Hand-over after the visit to the rack builder

They link a switch to a server, or to a second switch, in the same rack, and want a 40G passive copper cable with a QSFP+ plug on each end. They will take 100,000 cables a year. It's a commodity to them and they buy on price, so it has to be cheap.

**Signals.** Four lanes each way at 10.3 Gb/s, on 100 ohm pairs. Length is 1 m from tip to tip, within 25 mm. The host supplies 3.3 V and must be able to read the cable's type, length and serial number. Plugging is done with the power on.

**The port (SFF-8436).**
- The inserted body is 18.35 x 8.5 mm and 52.4 mm long; the cage is 18.65 x 8.8 mm inside.
- The connector takes a card 16.4 x 1.0 mm with 38 pads, 19 a face at 0.8 mm pitch. The card's near face lies 2.25 mm from the plug face that looks at the host board.
- On the opposite face, the cage's stop tab needs a gap 10.6 mm wide and 1.2 mm deep, ending in a hard stop 4.2 mm behind the tip. The card's edge is 2.5 mm ahead of that stop.
- Two sprung flaps in the cage's sides catch the plug 29.6 mm behind the stop. Reckon on 7 N from each.

**Room.** Outside the cage, neighbouring plugs leave 21 mm of width and 15 mm of height. The rack door is 90 mm from the cage's front, and the cable has to turn away within that.

**Handling.** Plugs are changed from the aisle, without tools, with the neighbours left in place. Releasing and withdrawing should each take under 30 N. A latched plug must hold a 100 N pull on the cable. Each end must survive 50 matings, in dry air at 0 to 70 C. The whole cable should weigh under 150 g, since dozens hang from one switch.

---

## What the port fixes and what the door leaves

I draw the plug with the host-board face up, x running back from the tip and z up from the opposite face. The card then lies from z 5.25 to 6.25, and its edge is at x 1.7. The hard stop is at x 4.2 and the latch shoulders are at x 33.8.

I size the cable's anchorage for 125 N, a quarter over the brief, and the release parts for a 30 N hand pull.

The door sets the cable's thickness. Shell and boot reach 43 mm out of the cage, which leaves 47 mm. A cable that bends to five diameters needs 5.5 diameters there, so it may be 8.5 mm thick at most. Eight 30 AWG pairs in a 6.4 mm jacket need only 35 mm.

## Two halves, because the card can't be threaded in

A one-piece shell would save a joint. But the side recesses for the latch are 1.45 mm deep, leaving 15.45 mm between their floors, and the card is 16.4 mm wide. It can't pass from the rear with its cable attached. So the shell splits at z 5.25, the card's lower face, with the cable's axis in the same plane. The wired cable is laid into the base and the cover closes on it.

A lip 0.8 mm high on the base fits inside the cover with 0.05 mm of play. It locates the halves and laps the seam against radio leakage. Ribs on the base enter notches in the card's edges and fix it lengthways.

Four semi-tubular steel rivets close the shell. Screws could be undone, but at 200,000 plugs a year they would mean 800,000 threads, and nobody repairs a cheap cable.

## Keeping the cable's pull off the solder

If the wires took the pull, 125 N over 24 conductors and drains of 0.049 mm² would give 106 MPa, more than soft copper stands without stretching. Instead a brass ferrule is crimped over jacket, folded-back braid and copper tape. Its rear face, 7.8 mm across, bears on a 6.8 mm saddle formed by both halves. The ring of contact is 11.5 mm², so 125 N gives 11 MPa.

The pull then runs through the zinc to the latch shoulders. The pairs hang in a bow 1.5 mm deep ahead of the ferrule and stay slack.

The boot's 8.4 mm flange, held in the shell, sets the rear block's top. Its pocket reaches z 9.45, so the block rises to 10.1. Below, it goes down to z -3, so it is 13.1 mm high.

## Lifting two flaps from inside the body

Each recess is shared out exactly: 0.1 mm of play, 0.5 mm of steel strip and 0.85 mm for the flap. A moulded arm would have to be just as thin, and much weaker, so the slider is one bent piece of half-hard 304 stainless strip. Its two arms are joined by a bridge under the shell's rear end.

The flaps bear on zinc shoulders, not on the slider. At the front of each arm a 21 degree ramp lifts the flap as the slider moves back 1.9 mm. The flap ends 0.1 to 0.2 mm under the shell's side, and a bevel 0.35 mm deep on the shoulder lets it ride off. The ramp is 2.2 mm long, more than the stroke, so a lifted flap never parks on a flat.

The cable fills the middle of the seam, so one central return spring would have to lie under it, far from the arms. Two springs 2 mm across go into the flanks instead, sunk in troughs of the base. With 0.3 mm wire and 15 coils the rate is 70,000 x 0.3⁴ / (8 x 1.7³ x 15) = 0.96 N/mm. Compressed by 2.3 mm at rest and 4.2 mm at full stroke, the pair gives 4.4 and 8.1 N.

Release takes 8.1 + 2 x 7 x (tan 32° + 0.2) = about 20 N at a friction of 0.2, where 32° is the ramp's angle plus the friction angle. With dry flaps, at 0.45, it takes about 29 N.

## A handle for stacked ports

A swinging bail would be compact, but the 15 mm height leaves only 1.9 mm beside the block to get a finger behind it. A flat polyamide strap with a loop brings the grip out past the boot. It reaches 78 mm from the cage at rest and 80 mm when pulled, and the loop is 17.4 mm wide. It is moulded over the slider's tongue and keyed through two holes.

## Eight pairs on a 1 mm card

Four pairs go to each face. Both plugs are wired alike, so one card serves both ends. For that, the receive pairs cross to the other face in the bow, and each transmit lane meets the same receive lane at the far end. Two different cards would avoid the crossing but double the stock and invite mix-ups.

Polyamide combs hold the pairs at pitch for soldering. A polyethylene overmould then locks the joints to the card. The card is drawn bare: its pads, tracks, identity memory and coupling capacitors are still to be laid out. Its ground pads must touch first, then power, then signals, because plugging is done with the power on.

## Processes for 200,000 plugs a year

Base and cover are hot-chamber zinc castings, nickel plated. Machined aluminium would be lighter, but the mass limit doesn't call for it and the price does not allow it. Zinc fills the thinnest walls, about 0.6 mm. Each die parts at the outer ledge of the side recess, and the recess opens to the seam, so neither die needs slides.

The slider comes from a progressive die, which asks for one thickness and reliefs at the bends. Strap, boot and joint cover are moulded in place; the boot's slots draw straight out of two mould halves. Rivets are cold headed, springs coiled and labels die-cut. Cable, copper tape and ferrules are bought.

## Order of assembly

1. Mould the boots on the cable, wind the tape and crimp the ferrules.
2. Fit the combs, solder the cards and overmould the joints.
3. Mould the strap on the slider, slide it over the base from behind, lower its fingers into the troughs, and drop in the springs.
4. Lay in the wired cable, close the cover and set the rivets. The slider's bridge partly covers the rear rivet tails, so it is held back 1.9 mm, which clears their seats by 0.65 mm.
5. Test, then stick on the labels.

## Against the brief

- **Port sizes:** met on the nominal sizes. The body is 18.35 x 8.5 mm and goes in 52.4 mm; the stop tab's gap is 16.15 mm wide and 1.4 deep, where 10.6 and 1.2 are needed. The pad rows are still to be drawn, to the standard.
- **Length:** met, 1,000 mm nominal, which leaves the whole 25 mm either way for cutting.
- **Room outside the cage:** met, 18.35 mm wide and 13.1 high in a space of 21 by 15. The strap reaches 80 mm when pulled, and the turned cable 78 mm, with the door at 90.
- **Mass:** about 130 g by estimate, to be weighed.
- **Release under 30 N:** met by calculation for 7 N flaps at a friction of 0.2, at about 20 N. It isn't shown for dry flaps: at 29 N they leave only about 1 N in hand, to be tested. Dry flaps of 8 N would need 31.5 N, over the limit, so the slider needs the lubricant named below.
- **Withdrawal under 30 N:** to be tested, as it includes the connector's grip.
- **100 N on the cable:** to be tested; the crimp's grip on the jacket decides it.
- **Signals:** to be tested. I expect the worst step from 100 ohm at the solder lands.
- **Identity readout, plugging with the power on, 50 matings, 0 to 70 C:** to be tested, once the card is laid out.
- **Tool-free change with neighbours in place:** met by the strap, whose 17.4 mm loop fits the 21 mm between neighbours.
- **Price:** not costed; to be worked out at 100,000 cables a year before release.

Two weak spots remain. A 30 N pull 15 degrees off line may bring the slider to about 650 MPa locally, an estimate still to be tested. Half-hard strip yields near 760 MPa, so softer strip could take a set and the temper must be on the order. And with dry flaps at full load the slider needs about 7 N to return inside the cage, which the springs give only near full stroke. Out of the cage no flaps oppose them. A slider that sticks inside can leave the plug unlatched, so its arms must get a dry lubricant, not yet specified, that holds friction to 0.3. The return then takes about 3 N, under the springs' 4.4 N at rest, and the release about 23 N.

design.py (build123d, millimetres) builds the pieces and their assembly, and ends with product, the parts list, where each made piece names the folder of its shop programs. Its other words: bodies: what moves as one, the first standing still; joins: how the copies of a body hold; joints: a tree, each at 0 in the pose drawn; flexible: thin and springy; stops: copies that meet at the end of a range; springs: their two ends; order: each copy with the way it comes from, and how far; show: about six seconds of the product at work; set: formed after fitting; in_place: wound, tied or threaded where it sits; yearly: how many are made in a year; spec: the ratings, loads, sizes and flows of such a product; tools: tool points with their payload.

FILE: design.py
"""QSFP+ 40G passive direct-attach copper cable, 1 m. Each plug lies label side up; x runs from its tip to the cable."""
from math import pi, radians, tan

from build123d import *


# Faces that mate with a QSFP cage and its 38-way connector (SFF-8436)
WIDTH, HEIGHT, INSERTED = 18.35, 8.5, 52.4
STOP_X, STOP_W = 4.2, 11  # hard stop under the long lip
LATCH_X = STOP_X + 29.6  # shoulders for the cage's flaps
CARD_X, CARD_W, CARD_T = STOP_X - 2.5, 16.4, 1
SEAM = HEIGHT - 2.25 - CARD_T  # the card lies on the seam, and the cable's axis in it

# Shell, outside
LENGTH, NOSE_X = 71.4, 7.3
BLOCK_TOP, BLOCK_BOTTOM, BLOCK_END, BLOCK_BEVEL = 10.1, -3, 66.8, 2.3
BLOCK_CHAMFER, BLOCK_R = 0.8, 2  # the block's front edges, above and below
LOW_LEDGE, HIGH_LEDGE = 1.4, 7.1  # edges of the side recesses; each die parts at its ledge
LONG_LIP_T, EAR_L, EAR_W, RELIEF_END = 1, 2.3, 1.1, 21.1
SHORT_LIP_X, SHORT_LIP_W, SHORT_LIP_T = 1.2, 14.6, 0.65
MARK_X, MARK_Y, MARK_D = 3, 6.3, 2.4  # ejector marks
PANEL, PANEL_W, SHALLOW = (21.7, 49), 16, 0.15  # label recess
RECESS, TIP_POCKET_X = 1.45, 30.5
RUN_OFF, RUN_OFF_L = 0.35, 0.7  # bevel on each shoulder, which a lifted flap rides over
EDGE_R, CORNER_R, PLAY = 0.3, 0.5, 0.1
DRAFT, CORE_DRAFT = 0.5, 3

# Shell, inside
WALL, ROOF, END_WALL = 1, 0.8, 1.5
ROOM_W, FAN_ROOM_W, THROAT_W = 14, 13.6, 7.8
THROAT_X, SADDLE, CORING = 53.4, (63, 65), (56, 64.5)
RIB, RIB_W, CARD_PLAY = (14.5, 16.5), 1.1, 0.3  # the ribs locate the card
BOSS_D, BOSS_FOOT_D = 3, 4.2
LAP, LAP_T, LAP_H, LAP_PLAY = (19.7, 29.8), 0.7, 0.8, 0.05  # the base's lip inside the cover locates it and closes the seam

# Semi-tubular rivets
NOSE_RIVET, REAR_RIVET = (9.3, 7.2), (67, 6)
RIVET_D, HEAD_D, HEAD_H, SEAT_D = 1.5, 2.5, 0.5, 2.7
TAIL_D, TAIL_H, BORE_D, BORE_L = 2.3, 0.3, 1, 0.6  # the hollow end, rolled over
NOSE_GRIP = HEIGHT - HEAD_H - LOW_LEDGE - TAIL_H
REAR_GRIP = BLOCK_TOP - HEAD_H

# Release slider
SHEET, BEND_R, STROKE, SLIDE_PLAY = 0.5, 0.5, 1.9, 0.2
ARM_H, TIP_H, LEG_X = HIGH_LEDGE - LOW_LEDGE - 2 * SLIDE_PLAY, 2.8, 67.1
ARM_Y, ARM_Z, ARM_END = (WIDTH - SHEET) / 2 - PLAY, (LOW_LEDGE + HIGH_LEDGE) / 2, LATCH_X + 3 * PLAY
FLANGE_X, FLANGE_Y, FLANGE_Z = 41, 7.55, HIGH_LEDGE - SLIDE_PLAY - SHEET / 2
DIP_Y, CREST_Y, BRIDGE_Z = WIDTH / 2 - RECESS + PLAY + SHEET / 2, ARM_Y + PLAY, BLOCK_BOTTOM + PLAY + SHEET / 2
CREST_X, LEAD_L, LEAD_IN = LATCH_X - STROKE - 0.3, 0.8, 0.3  # the ramp is longer than the stroke; the tip turns in, clear of the cage's mouth
NOTCH_W, NOTCH_H = 0.6, 1.2  # bend relief ahead of the flange
LUG, FINGER_W, FINGER_END = (54.3, 56), 2, 3.3
FINGER_X = LUG[1] + BEND_R + SHEET / 2
TONGUE_W, TONGUE_Z, GUSSET_R = 10, -1.4, 3  # the tongue spreads into the whole bridge
KEY_X, KEY_Y, KEY_D = 76, 2.2, 1.6
# Middle lines of the bent strip: the arm from above, the channel from behind, finger and tongue from the side
ARM_LINE = [(FLANGE_X, ARM_Y), (39.5, ARM_Y), (36, DIP_Y), (LATCH_X, DIP_Y), (CREST_X, CREST_Y), (CREST_X - LEAD_L, CREST_Y - LEAD_IN)]
CHANNEL_LINE = [(0, BRIDGE_Z), (ARM_Y, BRIDGE_Z), (ARM_Y, FLANGE_Z), (FLANGE_Y, FLANGE_Z)]
FINGER_LINE = [(LUG[0], FLANGE_Z), (FINGER_X, FLANGE_Z), (FINGER_X, FINGER_END)]
TONGUE_LINE = [(LENGTH, BRIDGE_Z), (72.4, BRIDGE_Z), (73.5, TONGUE_Z), (78.2, TONGUE_Z)]

# Return springs, each sunk wholly in a trough of the base
SPRING_D, SPRING_WIRE, SPRING_COILS, SPRING_FREE = 2, 0.3, 15, 10.8
POCKET_W = SPRING_D + 2 * PLAY
SPRING_X, SPRING_Y, SPRING_Z, SPRING_L = FINGER_X + SHEET / 2, 5.7, SEAM - POCKET_W / 2, 8.5

# Pull tab, from the face of its root
TAB_X, ROOT_L, ROOT_W, ROOT_T, ROOT_SLOPE = 74.1, 5, 11.6, 2, 5
STRAP_W, STRAP_T, STRAP_RISE = 8, 1.1, 2
LOOP_X, LOOP_A, LOOP_B, LOOP_RIM, LOOP_BLEND = 45.5, 10.5, 8.7, 1.5, 20

# Cable and boot
CABLE_D, CABLE_L = 6.4, 1000
BOOT_D, BOOT_L = 9, 24
SLOT_X, SLOT_PITCH, SLOT_W, SLOTS, WEB_W = 9.4, 3.8, 1, 4, 3.6
NECK_D, COLLAR_W, COLLAR_L = 8.4, 10.4, 1.5
JACKET_X, BAND, BAND_T = 58, (58.5, 67.5), 0.4
SADDLE_D, FERRULE_D = 6.8, 7.8  # the ferrule bears on the saddle's face and takes the cable's pull
PAIR_W, PAIR_T, PAIR_X = 1.4, 0.7, 23.7
LANES = {1.5: (0.85, 1.5), 4.5: (1.5, 0.5)}  # a pair's place on the card, and in the jacket
FAN, BOW, SLACK, SPREAD = (31, 55), (35, 40), 1.5, 0.72  # the pairs hang in a slack bow, side by side
WIRE_D, BARE_L, STRIPPED_L, DRAIN_Y = 0.25, 1.5, 0.7, 1.1

# Card and what holds the pairs on it
CARD_END, TAIL_X, CARD_TAIL_W = 30, 18.5, 11.8
POTTING, POTTING_W, POTTING_H = (20, 25.5), 13.2, 1.3
POTTING_KEY_X, POTTING_KEY_D = 24, 1.2
COMB, COMB_W = (27.2, 29.8), 11.6

# Labels
LABEL_T, LABEL_W = 0.1, 15.2
LABEL, STRIP_LABEL = (29.9, 47.5), (24.3, 28.1)

PLUGS = [(0, 0, -BLOCK_BOTTOM), (-68, -85, -BLOCK_BOTTOM)]
ARCH = (145, 0, 2)

CENTRED_UP = (Align.CENTER, Align.CENTER, Align.MIN)


def plan(x0, x1, width, z, r=0, y=0):
    """A rectangle at height z on the centre line, or a pair of them at +y and -y."""
    with BuildSketch(Plane.XY.offset(z)) as sketch:
        with Locations(*[((x0 + x1) / 2, side) for side in sorted({y, -y})]):
            RectangleRounded(x1 - x0, width, r) if r else Rectangle(x1 - x0, width)
    return sketch.sketch


def spots(x, y, d, z):
    """A pair of circles at height z."""
    with BuildSketch(Plane.XY.offset(z)) as sketch:
        with Locations((x, y), (x, -y)):
            Circle(d / 2)
    return sketch.sketch


def disc(x, d, z=SEAM):
    """A circle round the cable's axis."""
    with BuildSketch(Plane.YZ.offset(x)) as sketch:
        with Locations((0, z)):
            Circle(d / 2)
    return sketch.sketch


def strip(line, plane):
    """The section of sheet that is bent along a middle line."""
    with BuildSketch(plane) as sketch:
        with BuildLine():
            FilletPolyline(*line, radius=BEND_R + SHEET / 2)
        trace(line_width=SHEET)
    return sketch.sketch


def drafted(sketch, height, angle=DRAFT):
    """A level sketch drawn up or down, narrowing as it goes."""
    with BuildPart() as prism:
        extrude(sketch, abs(height), taper=angle)
        if height < 0:
            mirror(about=Plane(sketch.faces()[0]), mode=Mode.REPLACE)
    return prism.part


def room(x0, x1, width, z):
    """A cored hollow to height z, from the cover's seam or the top of the base's lip, clear of the nose rivets' bosses."""
    rim = SEAM + LAP_H if z < SEAM else SEAM
    with BuildPart() as core:
        add(drafted(plan(x0, x1, width, rim, 2 * CORNER_R), z - rim, CORE_DRAFT))
        fillet(core.faces().sort_by(Axis.Z)[0 if z < SEAM else -1].edges(), CORNER_R)
        extrude(spots(*NOSE_RIVET, BOSS_D, rim), z - rim, taper=-CORE_DRAFT, mode=Mode.SUBTRACT)
        add(drafted(spots(*NOSE_RIVET, BOSS_FOOT_D, z), WALL if z < SEAM else -WALL, 45), mode=Mode.SUBTRACT)
    return core.part


def passages():
    """Round the cable: room for the ferrule, saddle for the band, pocket and neck for the boot."""
    collar_end = LENGTH - END_WALL + PLAY
    with BuildPart() as core:
        extrude(disc(SADDLE[0], FERRULE_D + 2 * PLAY), JACKET_X - SADDLE[0])
        extrude(disc(SADDLE[0], SADDLE_D), SADDLE[1] - SADDLE[0])
        extrude(disc(SADDLE[1], FERRULE_D), collar_end - SADDLE[1])
        with BuildSketch(Plane.YZ.offset(collar_end)):
            with Locations((0, SEAM)):
                SlotOverall(COLLAR_W + 2 * PLAY, NECK_D)
        extrude(amount=-COLLAR_L - 2 * PLAY)
        extrude(disc(LENGTH, NECK_D), -END_WALL)
    return core.part


def track_relief(z, way):
    """The nose wall stands clear of all the card's tracks; only the card's bare edges are held."""
    with BuildPart() as relief:
        extrude(plan(NOSE_X, NOSE_X + 2 * WALL, ROOM_W, z), way * SHALLOW)
        extrude(spots(*NOSE_RIVET, BOSS_D, z), way * SHALLOW, mode=Mode.SUBTRACT)
    return relief.part


def side_recesses(ledge):
    """Room for the slider's arms and their tips, from a ledge to the seam."""
    way = 1 if ledge < SEAM else -1
    tip_z = ARM_Z - way * (TIP_H / 2 + SLIDE_PLAY)
    with BuildSketch(Plane.XY.offset(SEAM)) as bevel:
        with Locations((LATCH_X, WIDTH / 2)):
            Polygon((-2 * RUN_OFF_L, RUN_OFF), (RUN_OFF_L, -2 * RUN_OFF), (RUN_OFF_L, RUN_OFF), align=None)
    with BuildPart() as recess:
        add(drafted(bevel.sketch, ledge - SEAM))
        mirror(about=Plane.XZ)
        add(drafted(plan(LATCH_X, LENGTH + 1, 2 * RECESS, SEAM, y=WIDTH / 2), ledge - SEAM))
        add(drafted(plan(TIP_POCKET_X, LATCH_X + 1, 2 * RECESS, SEAM, y=WIDTH / 2), tip_z - SEAM))
    return recess.part


def make_base():
    lip_top = LOW_LEDGE + LONG_LIP_T
    with BuildPart() as base:
        # body, long lip and rear block
        add(drafted(plan(NOSE_X, LENGTH, WIDTH, LOW_LEDGE), SEAM - LOW_LEDGE))
        add(drafted(plan(0, NOSE_X + 1, WIDTH, LOW_LEDGE), LONG_LIP_T))
        add(drafted(plan(RELIEF_END, BLOCK_END, WIDTH, LOW_LEDGE), BLOCK_BOTTOM - LOW_LEDGE))
        with BuildSketch(Plane.XZ):
            Polygon((0, 0), (0, BLOCK_BOTTOM), (INSERTED + BLOCK_BEVEL, BLOCK_BOTTOM), (INSERTED, BLOCK_BOTTOM + BLOCK_BEVEL), (INSERTED, 0), align=None)
        extrude(amount=WIDTH, both=True, mode=Mode.SUBTRACT)
        fillet(base.faces().sort_by(Axis.Z)[0].edges().sort_by(Axis.X)[0], BLOCK_R)
        fillet(base.faces().filter_by(Plane.XY).filter_by_position(Axis.Z, BLOCK_BOTTOM - PLAY, PLAY).edges().filter_by(Axis.X), EDGE_R)
        # ears, the pad whose end is the hard stop, and the floor over the slider's bridge
        add(drafted(plan(0, EAR_L, EAR_W, LOW_LEDGE, y=(WIDTH - EAR_W) / 2), -LOW_LEDGE))
        extrude(plan(STOP_X, RELIEF_END + 1, STOP_W, LOW_LEDGE), -LOW_LEDGE)
        extrude(plan(BLOCK_END - 1, LENGTH, WIDTH - 2 * RECESS, LOW_LEDGE), -LOW_LEDGE)
        fillet(base.edges().filter_by(Axis.Y).sort_by_distance((BLOCK_END, 0, 0))[0], CORNER_R)
        extrude(spots(MARK_X, MARK_Y, MARK_D, lip_top), -SHALLOW, mode=Mode.SUBTRACT)
        add(side_recesses(LOW_LEDGE), mode=Mode.SUBTRACT)
        # the lip, and hollows for card, pairs and boot
        for end, width, r in (LAP[1], ROOM_W + 2 * LAP_T, EDGE_R), (THROAT_X, FAN_ROOM_W, 2 * CORNER_R), (JACKET_X, THROAT_W, EDGE_R):
            add(drafted(plan(LAP[0] + LAP_PLAY, end - LAP_PLAY, width - 2 * LAP_PLAY, SEAM, r), LAP_H, CORE_DRAFT))
        add(room(NOSE_X + WALL, COMB[0], ROOM_W, lip_top), mode=Mode.SUBTRACT)
        add(room(RELIEF_END + 2 * WALL, THROAT_X - LAP_T, FAN_ROOM_W - 2 * LAP_T, WALL), mode=Mode.SUBTRACT)
        add(room(THROAT_X - 3 * WALL, JACKET_X + 2 * WALL, THROAT_W - 2 * LAP_T, WALL), mode=Mode.SUBTRACT)
        add(room(THROAT_X + 2 * WALL, SADDLE[0] - CORNER_R, THROAT_W - 2 * LAP_T, BLOCK_BOTTOM + END_WALL), mode=Mode.SUBTRACT)
        add(passages(), mode=Mode.SUBTRACT)
        add(track_relief(SEAM, -1), mode=Mode.SUBTRACT)
        # card ribs, and spring troughs whose front end stops the slider
        extrude(plan(*RIB, RIB_W, SEAM, EDGE_R, (CARD_W - RIB_W) / 2), CARD_T - PLAY)
        with BuildSketch(Plane.YZ.offset(SPRING_X - SHEET)):
            with Locations((SPRING_Y, SEAM), (-SPRING_Y, SEAM)):
                RectangleRounded(POCKET_W, 2 * POCKET_W, EDGE_R)
        extrude(amount=SHEET + SPRING_L, mode=Mode.SUBTRACT)
        # the block's thick flanks are cored from below
        add(drafted(plan(*CORING, POCKET_W, BLOCK_BOTTOM, CORNER_R, REAR_RIVET[1]), LOW_LEDGE - BLOCK_BOTTOM, CORE_DRAFT), mode=Mode.SUBTRACT)
        # rivet holes, and room for the tails
        for rivet, seat in (NOSE_RIVET, LOW_LEDGE + TAIL_H), (REAR_RIVET, 0):
            extrude(spots(*rivet, RIVET_D + PLAY, LOW_LEDGE), HEIGHT, taper=-DRAFT, mode=Mode.SUBTRACT)
            extrude(spots(*rivet, RIVET_D + PLAY, LOW_LEDGE), -HEIGHT, mode=Mode.SUBTRACT)
            extrude(spots(*rivet, SEAT_D, seat), BLOCK_BOTTOM, mode=Mode.SUBTRACT)
    return base.part


def make_cover():
    with BuildPart() as cover:
        # body, rear block and short lip
        add(drafted(plan(NOSE_X, LENGTH, WIDTH, HIGH_LEDGE), HEIGHT - HIGH_LEDGE))
        add(drafted(plan(INSERTED, LENGTH, WIDTH, HIGH_LEDGE), BLOCK_TOP - HIGH_LEDGE))
        chamfer(cover.faces().sort_by(Axis.Z)[-1].edges().sort_by(Axis.X)[0], BLOCK_CHAMFER)
        fillet(cover.faces().filter_by(Plane.XY).filter_by_position(Axis.Z, HEIGHT - PLAY, BLOCK_TOP + PLAY).edges().filter_by(Axis.X), EDGE_R)
        add(drafted(plan(NOSE_X, LENGTH, WIDTH, HIGH_LEDGE), SEAM - HIGH_LEDGE))
        extrude(plan(SHORT_LIP_X, NOSE_X + 1, SHORT_LIP_W, HEIGHT, CORNER_R), -SHORT_LIP_T)
        extrude(plan(*PANEL, PANEL_W, HEIGHT, CORNER_R), -SHALLOW, mode=Mode.SUBTRACT)
        add(side_recesses(HIGH_LEDGE), mode=Mode.SUBTRACT)
        # the recesses are deeper along the slider's flanges
        add(drafted(plan(FLANGE_X - NOTCH_W, LENGTH + 1, 2 * RECESS, SEAM, y=FLANGE_Y - PLAY + RECESS), HIGH_LEDGE - SEAM), mode=Mode.SUBTRACT)
        # rebate that keeps the card's edges captive, and the nose rivets' bosses
        extrude(plan(0, TAIL_X + CORNER_R, CARD_W + CARD_PLAY, SEAM), CARD_T + PLAY, mode=Mode.SUBTRACT)
        extrude(spots(*NOSE_RIVET, BOSS_D, SEAM), CARD_T + PLAY)
        add(track_relief(SEAM + CARD_T + PLAY, 1), mode=Mode.SUBTRACT)
        # hollows for the base's lip, and for card, pairs and boot
        add(drafted(plan(*LAP, ROOM_W + 2 * LAP_T, SEAM, EDGE_R), LAP_H + PLAY, CORE_DRAFT), mode=Mode.SUBTRACT)
        add(room(NOSE_X + WALL, COMB[0], ROOM_W, HEIGHT - ROOF), mode=Mode.SUBTRACT)
        add(room(LAP[0], THROAT_X, FAN_ROOM_W, HEIGHT - ROOF), mode=Mode.SUBTRACT)
        add(room(THROAT_X - 3 * WALL, SADDLE[0], THROAT_W, HEIGHT - ROOF), mode=Mode.SUBTRACT)
        add(room(THROAT_X + WALL, SADDLE[0], THROAT_W, BLOCK_TOP - WALL), mode=Mode.SUBTRACT)
        add(passages(), mode=Mode.SUBTRACT)
        # room for the slider's fingers, and windows whose rear end stops its lugs
        front = LUG[0] - SLIDE_PLAY
        extrude(plan(front, SPRING_X + STROKE + SLIDE_PLAY, POCKET_W, SEAM, y=SPRING_Y), HIGH_LEDGE - SEAM, mode=Mode.SUBTRACT)
        extrude(plan(front, LUG[1] + STROKE, POCKET_W, SEAM, y=SPRING_Y + POCKET_W / 2), HIGH_LEDGE - SEAM, mode=Mode.SUBTRACT)
        for rivet, top in (NOSE_RIVET, HEIGHT), (REAR_RIVET, BLOCK_TOP):
            extrude(spots(*rivet, RIVET_D + PLAY, top), SEAM - top, mode=Mode.SUBTRACT)
            extrude(spots(*rivet, SEAT_D, top), -HEAD_H, mode=Mode.SUBTRACT)
    return cover.part


def make_slider():
    low, high = ARM_Z - ARM_H / 2, ARM_Z + ARM_H / 2
    with BuildPart() as slider:
        # bridge, leg and flanged arm
        extrude(strip(CHANNEL_LINE, Plane.YZ.offset(FLANGE_X)), LENGTH - FLANGE_X, dir=(1, 0, 0))
        extrude(plan(0, LEG_X, 2 * WIDTH, low), -HEIGHT, mode=Mode.SUBTRACT)
        # the dip that takes the cage's flap, and the ramp that lifts it out
        extrude(strip(ARM_LINE, Plane.XY.offset(low)), ARM_H, dir=(0, 0, 1))
        for way in 1, -1:
            extrude(plan(0, ARM_END, 2 * WIDTH, ARM_Z + way * TIP_H / 2), way * ARM_H, mode=Mode.SUBTRACT)
        extrude(plan(FLANGE_X - NOTCH_W, FLANGE_X, 2 * WIDTH, high), -NOTCH_H, mode=Mode.SUBTRACT)
        # lug with the spring's finger
        extrude(strip(FINGER_LINE, Plane.XZ.offset(-SPRING_Y)), FINGER_W / 2, both=True)
        extrude(plan(*LUG, FLANGE_Y - SPRING_Y, high, y=(FLANGE_Y + SPRING_Y) / 2), -SHEET)
        # keyed tongue for the pull tab
        extrude(strip(TONGUE_LINE, Plane.XZ), ARM_Y - BEND_R - SHEET / 2, both=True)
        extrude(plan(LENGTH, TAB_X + LOOP_X, WIDTH, BLOCK_BOTTOM, GUSSET_R, (TONGUE_W + WIDTH) / 2), -BLOCK_BOTTOM, mode=Mode.SUBTRACT)
        extrude(spots(KEY_X, KEY_Y, KEY_D, TONGUE_Z), SHEET, both=True, mode=Mode.SUBTRACT)
        mirror(about=Plane.XZ)
    return slider.part


def strap_top(x):
    return ROOT_T / 2 + x * tan(radians(STRAP_RISE))


def tab_outside():
    """Origin: where the slider's tongue enters the root."""
    end, bottom, neck = LOOP_X + LOOP_A + 1, -ROOT_T / 2, ROOT_L + ROOT_SLOPE
    with BuildPart() as tab:
        with BuildSketch(Plane.XZ) as side:
            Polygon((0, bottom), (ROOT_L, bottom), (neck, strap_top(neck) - STRAP_T), (end, strap_top(end) - STRAP_T), (end, strap_top(end)), (0, strap_top(0)), align=None)
            fillet(side.vertices().filter_by_position(Axis.X, ROOT_L, neck), ROOT_SLOPE)
        extrude(amount=2 * LOOP_B, both=True)
        with BuildSketch() as outline:
            edge = [(0, ROOT_W / 2), (ROOT_L, ROOT_W / 2), (neck, STRAP_W / 2), (LOOP_X, STRAP_W / 2)]
            Polygon(*[(x, -y) for x, y in edge], *edge[::-1], align=None)
            fillet(outline.vertices().filter_by_position(Axis.X, 1, neck + 1), 2 * ROOT_SLOPE)
            with Locations((LOOP_X, 0)):
                Ellipse(LOOP_A, LOOP_B)
            fillet(outline.vertices().filter_by_position(Axis.X, LOOP_X - LOOP_A, LOOP_X), LOOP_BLEND)
            with Locations((LOOP_X, 0)):
                Ellipse(LOOP_A - LOOP_RIM, LOOP_B - LOOP_RIM, mode=Mode.SUBTRACT)
        extrude(amount=HEIGHT, both=True, mode=Mode.INTERSECT)
        fillet([edge for edge in tab.edges() if edge.bounding_box().size.X > PLAY], EDGE_R)
    return tab.part


def make_pull_tab():
    with BuildPart() as tab:
        add(tab_outside())
        with Locations((-TAB_X, 0, -TONGUE_Z)):
            add(make_slider(), mode=Mode.SUBTRACT)
    return tab.part


def make_spring():
    with BuildPart() as spring:
        Cylinder(SPRING_D / 2, SPRING_L, align=CENTRED_UP)
        Hole(SPRING_D / 2 - SPRING_WIRE)
    return spring.part


def make_rivet(grip):
    """Origin: under the head."""
    with BuildPart() as rivet:
        Cylinder(HEAD_D / 2, HEAD_H, align=CENTRED_UP)
        with Locations((0, 0, -grip - TAIL_H)):
            Cylinder(TAIL_D / 2, TAIL_H, align=CENTRED_UP)
        ends = rivet.edges().filter_by(GeomType.CIRCLE).sort_by(Axis.Z)
        fillet([ends[0], ends[-1]], 2 * PLAY)
        with Locations((0, 0, -grip)):
            Cylinder(RIVET_D / 2, grip, align=CENTRED_UP)
        with Locations((0, 0, -grip - TAIL_H)):
            Cylinder(BORE_D / 2, BORE_L, align=CENTRED_UP, mode=Mode.SUBTRACT)
        fillet(rivet.edges().group_by(Axis.Z)[0].sort_by(SortBy.RADIUS)[0], 2 * PLAY)
    return rivet.part


def make_nose_rivet():
    return make_rivet(NOSE_GRIP)


def make_rear_rivet():
    return make_rivet(REAR_GRIP)

def make_boot():
    """Origin: on the cable's axis, at the shell's rear face."""
    with BuildPart() as boot:
        extrude(disc(0, BOOT_D, 0), BOOT_L)
        fillet(boot.edges().sort_by(Axis.X)[-1], CORNER_R)
        for row in range(SLOTS):
            with BuildSketch(Plane.YZ.offset(SLOT_X + row * SLOT_PITCH)):
                Circle(BOOT_D)
                Rectangle(WEB_W, 2 * BOOT_D, rotation=90 * row, mode=Mode.SUBTRACT)
            extrude(amount=SLOT_W / 2, both=True, mode=Mode.SUBTRACT)
        # neck, and the collar that keeps the boot in the shell
        extrude(disc(0, NECK_D, 0), -END_WALL)
        with BuildSketch(Plane.YZ.offset(-END_WALL)):
            SlotOverall(COLLAR_W, NECK_D)
        extrude(amount=-COLLAR_L)
        extrude(disc(0, CABLE_D, 0), BOOT_L, both=True, mode=Mode.SUBTRACT)
    return boot.part


def make_card():
    with BuildPart() as card:
        with BuildSketch() as outline:
            add(plan(CARD_X, TAIL_X, CARD_W, 0))
            add(plan(CARD_X, CARD_END, CARD_TAIL_W, 0))
            fillet(outline.vertices().filter_by_position(Axis.X, TAIL_X, CARD_END), CORNER_R)
            # notches round the rivets' bosses and the ribs, and to key the overmould
            notch = BOSS_D + CARD_PLAY + 2 * PLAY
            add(plan(NOSE_RIVET[0] - notch / 2, NOSE_RIVET[0] + notch / 2, 2 * notch, 0, notch / 2 - PLAY, NOSE_RIVET[1] + notch / 2), mode=Mode.SUBTRACT)
            add(plan(RIB[0] - CARD_PLAY / 2, RIB[1] + CARD_PLAY / 2, 2 * (RIB_W + CARD_PLAY), 0, CORNER_R, CARD_W / 2), mode=Mode.SUBTRACT)
            add(spots(POTTING_KEY_X, CARD_TAIL_W / 2, POTTING_KEY_D, 0), mode=Mode.SUBTRACT)
        extrude(amount=CARD_T)
    return card.part


def make_pair_ends():
    # the cable's eight foil-wrapped pairs out of the jacket, four to each face of the card
    # the receive pairs (-y) cross to the other face in the bow, so that each lane's TX reaches the same lane's RX at the far end
    middle, lay = SEAM + CARD_T / 2, (CARD_T + PAIR_T) / 2
    with BuildPart() as pairs:
        extrude(disc(FAN[1], CABLE_D - WALL), JACKET_X - FAN[1])
        for lane, (y, z) in LANES.items():
            for side, face in (1, 1), (1, -1), (-1, 1), (-1, -1):
                level, bow, on_card = side * face, side * (lane + face * SPREAD), (side * lane, middle + face * lay)
                for station in [(PAIR_X, *on_card), (FAN[0], *on_card), (BOW[0], bow, middle + face * lay - SLACK),
                                (BOW[1], bow, middle + level * lay - SLACK), (FAN[1], side * y, SEAM + level * z)]:
                    with BuildSketch(Plane(station, x_dir=(0, 1, 0), z_dir=(1, 0, 0))):
                        SlotOverall(PAIR_W, PAIR_T)
                loft(ruled=True)
                # insulation bared of its foil, two conductors, and the drain led out beside them; all drawn square
                with Locations((PAIR_X, side * lane, middle + face * (CARD_T + WIRE_D) / 2)):
                    with Locations((-STRIPPED_L / 2, 0, face * WIRE_D / 2)):
                        Box(STRIPPED_L, PAIR_W - 2 * PLAY, 2 * WIRE_D)
                    with Locations(*[((WIRE_D - BARE_L - STRIPPED_L) / 2, side * wire) for wire in (PAIR_T / 2, -PAIR_T / 2, -DRAIN_Y)]):
                        Box(BARE_L + STRIPPED_L + WIRE_D, WIRE_D, WIRE_D)
                    with Locations((WIRE_D / 2, -side * (DRAIN_Y - WIRE_D))):
                        Box(WIRE_D, 2 * WIRE_D, WIRE_D)
    return pairs.part


def cable_path():
    (x1, y1, z), (x2, y2, _) = PLUGS
    radius, axis, floor = (y1 - y2) / 2, z + SEAM, CABLE_D / 2
    turn = (CABLE_L - pi * radius + x1 + x2) / 2
    with BuildLine() as path:
        for x, y in (x1, y1), (x2, y2):
            in_plug = Line((x + JACKET_X, y, axis), (x + LENGTH + BOOT_L + 1, y, axis))
            Spline(in_plug @ 1, Vector(x, y, axis) + ARCH, (turn, y, floor), tangents=[(1, 0, 0), (1, 0, 0)])
        ThreePointArc((turn, y1, floor), (turn + radius, y1 - radius, floor), (turn, y2, floor))
    return path.wire()


def sleeve(x0, x1, outside, bore):
    with BuildPart() as tube:
        extrude(disc(x0, outside), x1 - x0)
        extrude(disc(x0, bore), x1 - x0, mode=Mode.SUBTRACT)
    return tube.part


def make_cable():
    with BuildPart() as cable:
        sweep(disc(JACKET_X, CABLE_D, PLUGS[0][2] + SEAM), cable_path())
        # the waist that ferrule and saddle squeeze into the jacket
        with Locations(*PLUGS):
            add(sleeve(BAND[0], SADDLE[1] + CORNER_R, SADDLE_D, SADDLE_D - 2 * BAND_T), mode=Mode.SUBTRACT)
    return cable.part


def make_shield_band():
    # copper tape over the folded-back braid, squeezed by ferrule and saddle
    with BuildPart() as band:
        add(sleeve(BAND[0], SADDLE[1] + CORNER_R, SADDLE_D, SADDLE_D - 2 * BAND_T))
        add(sleeve(SADDLE[1] + PLAY, BAND[1], CABLE_D + 2 * BAND_T, CABLE_D))
    return band.part


def make_ferrule():
    # as crimped on band, braid and jacket
    return sleeve(BAND[0], SADDLE[0], FERRULE_D, SADDLE_D)


def soldered_card():
    """Card and pairs, about the middle of the joint overmould."""
    origin = Location((-sum(POTTING) / 2, 0, -SEAM - CARD_T / 2))
    return origin * (Location((0, 0, SEAM)) * make_card() + make_pair_ends())


def make_joint_overmould():
    # locks the solder joints to the card
    half = (POTTING[1] - POTTING[0]) / 2
    with BuildPart() as potting:
        extrude(plan(-half, half, POTTING_W, 0, CORNER_R), CARD_T / 2 + POTTING_H, both=True, taper=2 * DRAFT)
        fillet(potting.faces().filter_by(Plane.XY).edges(), EDGE_R)
        add(soldered_card(), mode=Mode.SUBTRACT)
    return potting.part


def channels():
    with BuildSketch(Plane.YZ) as sketch:
        with Locations(*[(side * lane, 0) for lane in LANES for side in (1, -1)]):
            RectangleRounded(PAIR_W, 2 * PAIR_T, PAIR_T / 2)
    return sketch.sketch


def make_pair_organiser():
    # a comb that holds four pairs at the pads' pitch while they are stripped and soldered
    half = (COMB[1] - COMB[0]) / 2
    with BuildPart() as comb:
        extrude(plan(-half, half, COMB_W, 0, EDGE_R), POTTING_H, taper=DRAFT)
        extrude(channels(), half, both=True, mode=Mode.SUBTRACT)
    return comb.part


def make_label(span=LABEL):
    with BuildPart() as label:
        extrude(plan(*span, LABEL_W, 0, CORNER_R), LABEL_T)
    return label.part


def make_strip_label():
    return make_label(STRIP_LABEL)


if __name__ == "__main__":
    base, cover, slider, pull_tab, spring = make_base(), make_cover(), make_slider(), make_pull_tab(), make_spring()
    nose_rivet, rear_rivet, label, strip_label = make_nose_rivet(), make_rear_rivet(), make_label(), make_strip_label()
    boot, card, pair_ends, band = make_boot(), make_card(), make_pair_ends(), make_shield_band()
    overmould, organiser, ferrule = make_joint_overmould(), make_pair_organiser(), make_ferrule()
    plugs, sides = [Location(at) for at in PLUGS], (-1, 1)
    assembly = Compound(children=[
        *[plug * base for plug in plugs],  # Base
        *[plug * cover for plug in plugs],  # Cover
        *[plug * slider for plug in plugs],  # Release slider
        *[plug * Location((TAB_X, 0, TONGUE_Z)) * pull_tab for plug in plugs],  # Pull tab
        *[plug * Location((SPRING_X, side * SPRING_Y, SPRING_Z), (0, 90, 0)) * spring for plug in plugs for side in sides],  # Return spring
        *[plug * Location((NOSE_RIVET[0], side * NOSE_RIVET[1], HEIGHT - HEAD_H)) * nose_rivet for plug in plugs for side in sides],  # Nose rivet
        *[plug * Location((REAR_RIVET[0], side * REAR_RIVET[1], BLOCK_TOP - HEAD_H)) * rear_rivet for plug in plugs for side in sides],  # Rear rivet
        *[plug * Location((0, 0, SEAM)) * card for plug in plugs],  # Paddle card
        *[plug * Location((sum(POTTING) / 2, 0, SEAM + CARD_T / 2)) * overmould for plug in plugs],  # Joint overmould
        *[plug * Location((sum(COMB) / 2, 0, z), (turn, 0, 0)) * organiser for plug in plugs for z, turn in ((SEAM + CARD_T, 0), (SEAM, 180))],  # Pair organiser
        *[plug * pair_ends for plug in plugs],  # Twinax pairs
        Location() * make_cable(),  # Cable-1
        *[plug * band for plug in plugs],  # Shield band
        *[plug * ferrule for plug in plugs],  # Crimp ferrule
        *[plug * Location((LENGTH, 0, SEAM)) * boot for plug in plugs],  # Boot
        *[plug * Location((0, 0, HEIGHT - SHALLOW)) * label for plug in plugs],  # Label
        *[plug * Location((0, 0, HEIGHT - SHALLOW)) * strip_label for plug in plugs],  # Strip label
    ])

ENDS = (1, 2)
UP, FORWARD = [0, 0, 1], [-1, 0, 0]
TWINAX = "twinax cable, 8 shielded pairs, 30 AWG, 100 ohm, braid, PVC jacket 6.4"


def at(end, *point):
    return [a + b for a, b in zip(PLUGS[end - 1], point)]


def each(name, count=2):
    return [f"{name}-{n + 1}" for n in range(count)]


def two(name, end):
    return [f"{name}-{2 * end - 1}", f"{name}-{2 * end}"]


product = {
    "name": "QSFP+ 40G passive direct-attach copper cable, 1 m",
    "yearly": 100000,
    "pieces": {
        "Base": {"folder": "base", "material": "zinc", "finish": "nickel"},
        "Cover": {"folder": "cover", "material": "zinc", "finish": "nickel"},
        "Release slider": {"folder": "slider", "material": "stainless steel 304", "finish": "nickel"},
        "Pull tab": {"folder": "pull_tab", "material": "PA6", "finish": "#2a5aa5 plastic", "flexible": True},
        "Return spring": {"folder": "spring", "material": "stainless steel 304", "finish": "stainless steel"},
        "Nose rivet": {"folder": "nose_rivet", "material": "cold-heading steel C10C", "finish": "nickel", "set": True},
        "Rear rivet": {"folder": "rear_rivet", "material": "cold-heading steel C10C", "finish": "nickel", "set": True},
        "Paddle card": {"folder": "card", "material": "FR4"},
        "Joint overmould": {"folder": "joint_overmould", "material": "LDPE", "finish": "white plastic"},
        "Pair organiser": {"folder": "pair_organiser", "material": "PA6", "finish": "white plastic"},
        "Twinax pairs": {"bought": TWINAX, "material": "copper", "finish": "#7fb2d8 plastic", "grams": 1},  # the cable's own stripped end: copper in foam and foil
        "Cable": {"bought": TWINAX, "material": "PVC", "finish": "#2e2c2e plastic", "grams": 46},
        "Shield band": {"bought": "adhesive copper foil tape, 9 wide", "material": "copper", "finish": "copper", "grams": 0.2},
        "Crimp ferrule": {"bought": "shield crimp ferrule, tinned brass, bore 7.4 x 4.5", "material": "brass C260", "finish": "tin", "grams": 0.4},
        "Boot": {"folder": "boot", "material": "PVC", "finish": "#2e2c2e plastic"},
        "Label": {"folder": "label", "material": "PET", "finish": "white plastic"},
        "Strip label": {"folder": "strip_label", "material": "PET", "finish": "white plastic"},
    },
    "bodies": {"cable and shells": ["Base-1"], **{f"slider {e}": [f"Release slider-{e}", f"Pull tab-{e}"] for e in ENDS}},
    "joins": [join for e in ENDS for join in [
        [f"Pull tab-{e}", f"Release slider-{e}", "overmould"],
        [f"Boot-{e}", "Cable-1", "overmould"],
        [f"Shield band-{e}", "Cable-1", "glue"],  # the riveted halves clamp it too
        [f"Crimp ferrule-{e}", f"Shield band-{e}", "crimp"],
        [f"Twinax pairs-{e}", f"Paddle card-{e}", "solder"],
        [f"Joint overmould-{e}", f"Paddle card-{e}", "overmould"],
        [f"Joint overmould-{e}", f"Twinax pairs-{e}", "overmould"],
        *[[comb, f"Paddle card-{e}", "glue"] for comb in two("Pair organiser", e)],
        *[[rivet, f"Base-{e}", "stake"] for rivet in two("Nose rivet", e) + two("Rear rivet", e)],
        [f"Label-{e}", f"Cover-{e}", "glue"],
        [f"Strip label-{e}", f"Cover-{e}", "glue"]]],
    "joints": [{"name": f"release {e}", "type": "slide", "on": "cable and shells", "moves": f"slider {e}",
                "at": at(e, SPRING_X, 0, ARM_Z), "axis": [1, 0, 0], "range": [0, STROKE]} for e in ENDS],
    "stops": [{"joint": f"release {e}", "at": travel, "between": [f"Release slider-{e}", f"{half}-{e}"]}
              for e in ENDS for travel, half in ((0, "Base"), (STROKE, "Cover"))],
    "springs": [{"copy": copy, "from": [f"slider {e}", at(e, SPRING_X, y, SPRING_Z)], "to": ["cable and shells", at(e, SPRING_X + SPRING_L, y, SPRING_Z)]}
                for e in ENDS for copy, y in zip(two("Return spring", e), (-SPRING_Y, SPRING_Y))],
    "order": [
        {"put": each("Base")},
        *[step for e in ENDS for step in [
            {"group": f"release {e}", "steps": [{"put": [f"Release slider-{e}"]}, {"put": [f"Pull tab-{e}"], "in_place": "poured"}]},  # injection moulded in place
            {"put": [f"@release {e}"], "path": [[0, 0, 2.1], [45, 0, 2.1]]}]],
        {"put": each("Return spring", 4), "from": UP, "travel": 10},
        {"group": "wired cable", "steps": [
            {"put": ["Cable-1", *each("Twinax pairs")]},
            {"put": each("Boot"), "from": UP, "travel": 10},  # injection moulded in place on the jacket
            {"put": each("Shield band"), "in_place": "wound"},
            {"put": each("Crimp ferrule"), "in_place": "threaded"},  # slipped over the pairs before they are fanned out, then crimped
            {"put": ["Pair organiser-1", "Pair organiser-3"], "from": UP, "travel": 5},
            {"put": ["Pair organiser-2", "Pair organiser-4"], "from": [0, 0, -1], "travel": 5},
            {"put": each("Paddle card"), "from": FORWARD, "travel": 15},
            {"put": each("Joint overmould"), "in_place": "poured"}]},  # injection moulded in place, at 170 C and low pressure
        {"put": ["@wired cable"], "from": UP, "travel": 20},
        {"put": each("Cover"), "from": UP, "travel": 15},
        {"put": each("Nose rivet", 4) + each("Rear rivet", 4), "from": UP, "travel": 15},  # the slider is held back while the rear tails are set
        {"put": each("Label") + each("Strip label"), "from": UP, "travel": 5},
    ],
    "show": [{"move": {f"release {e}": travel for e in ends}, "seconds": 1} for ends in ([1], [2], ENDS) for travel in (STROKE, 0)],
    "spec": {
        "mates": [["Base-1", "QSFP module"]],
        "swap": {"pull": [1, 0, 0], "grip": "Pull tab-1", "release": "release 1", "tools": False},
        "volts": 3.3, "watts": 0.1, "grams": 130,
        "work": [{"drive": "release 1", "by": "finger", "out": "release 1", "travel": STROKE, "newtons": 20}],  # the ramps against the cage's two flaps
        "loads": [{"on": "Pull tab-1", "newtons": 30, "way": [1, 0, 0], "at": at(1, TAB_X + LOOP_X + LOOP_A - LOOP_RIM, 0, TONGUE_Z + strap_top(LOOP_X))},
                  {"on": "Release slider-1", "newtons": 30, "way": [1, 0, 0], "at": at(1, KEY_X, 0, TONGUE_Z + strap_top(ROOT_L) - STRAP_T / 2)},
                  {"on": "Boot-1", "newtons": 125, "way": [1, 0, 0]},
                  {"on": "Crimp ferrule-1", "newtons": 125, "way": [1, 0, 0]}],
    },
}
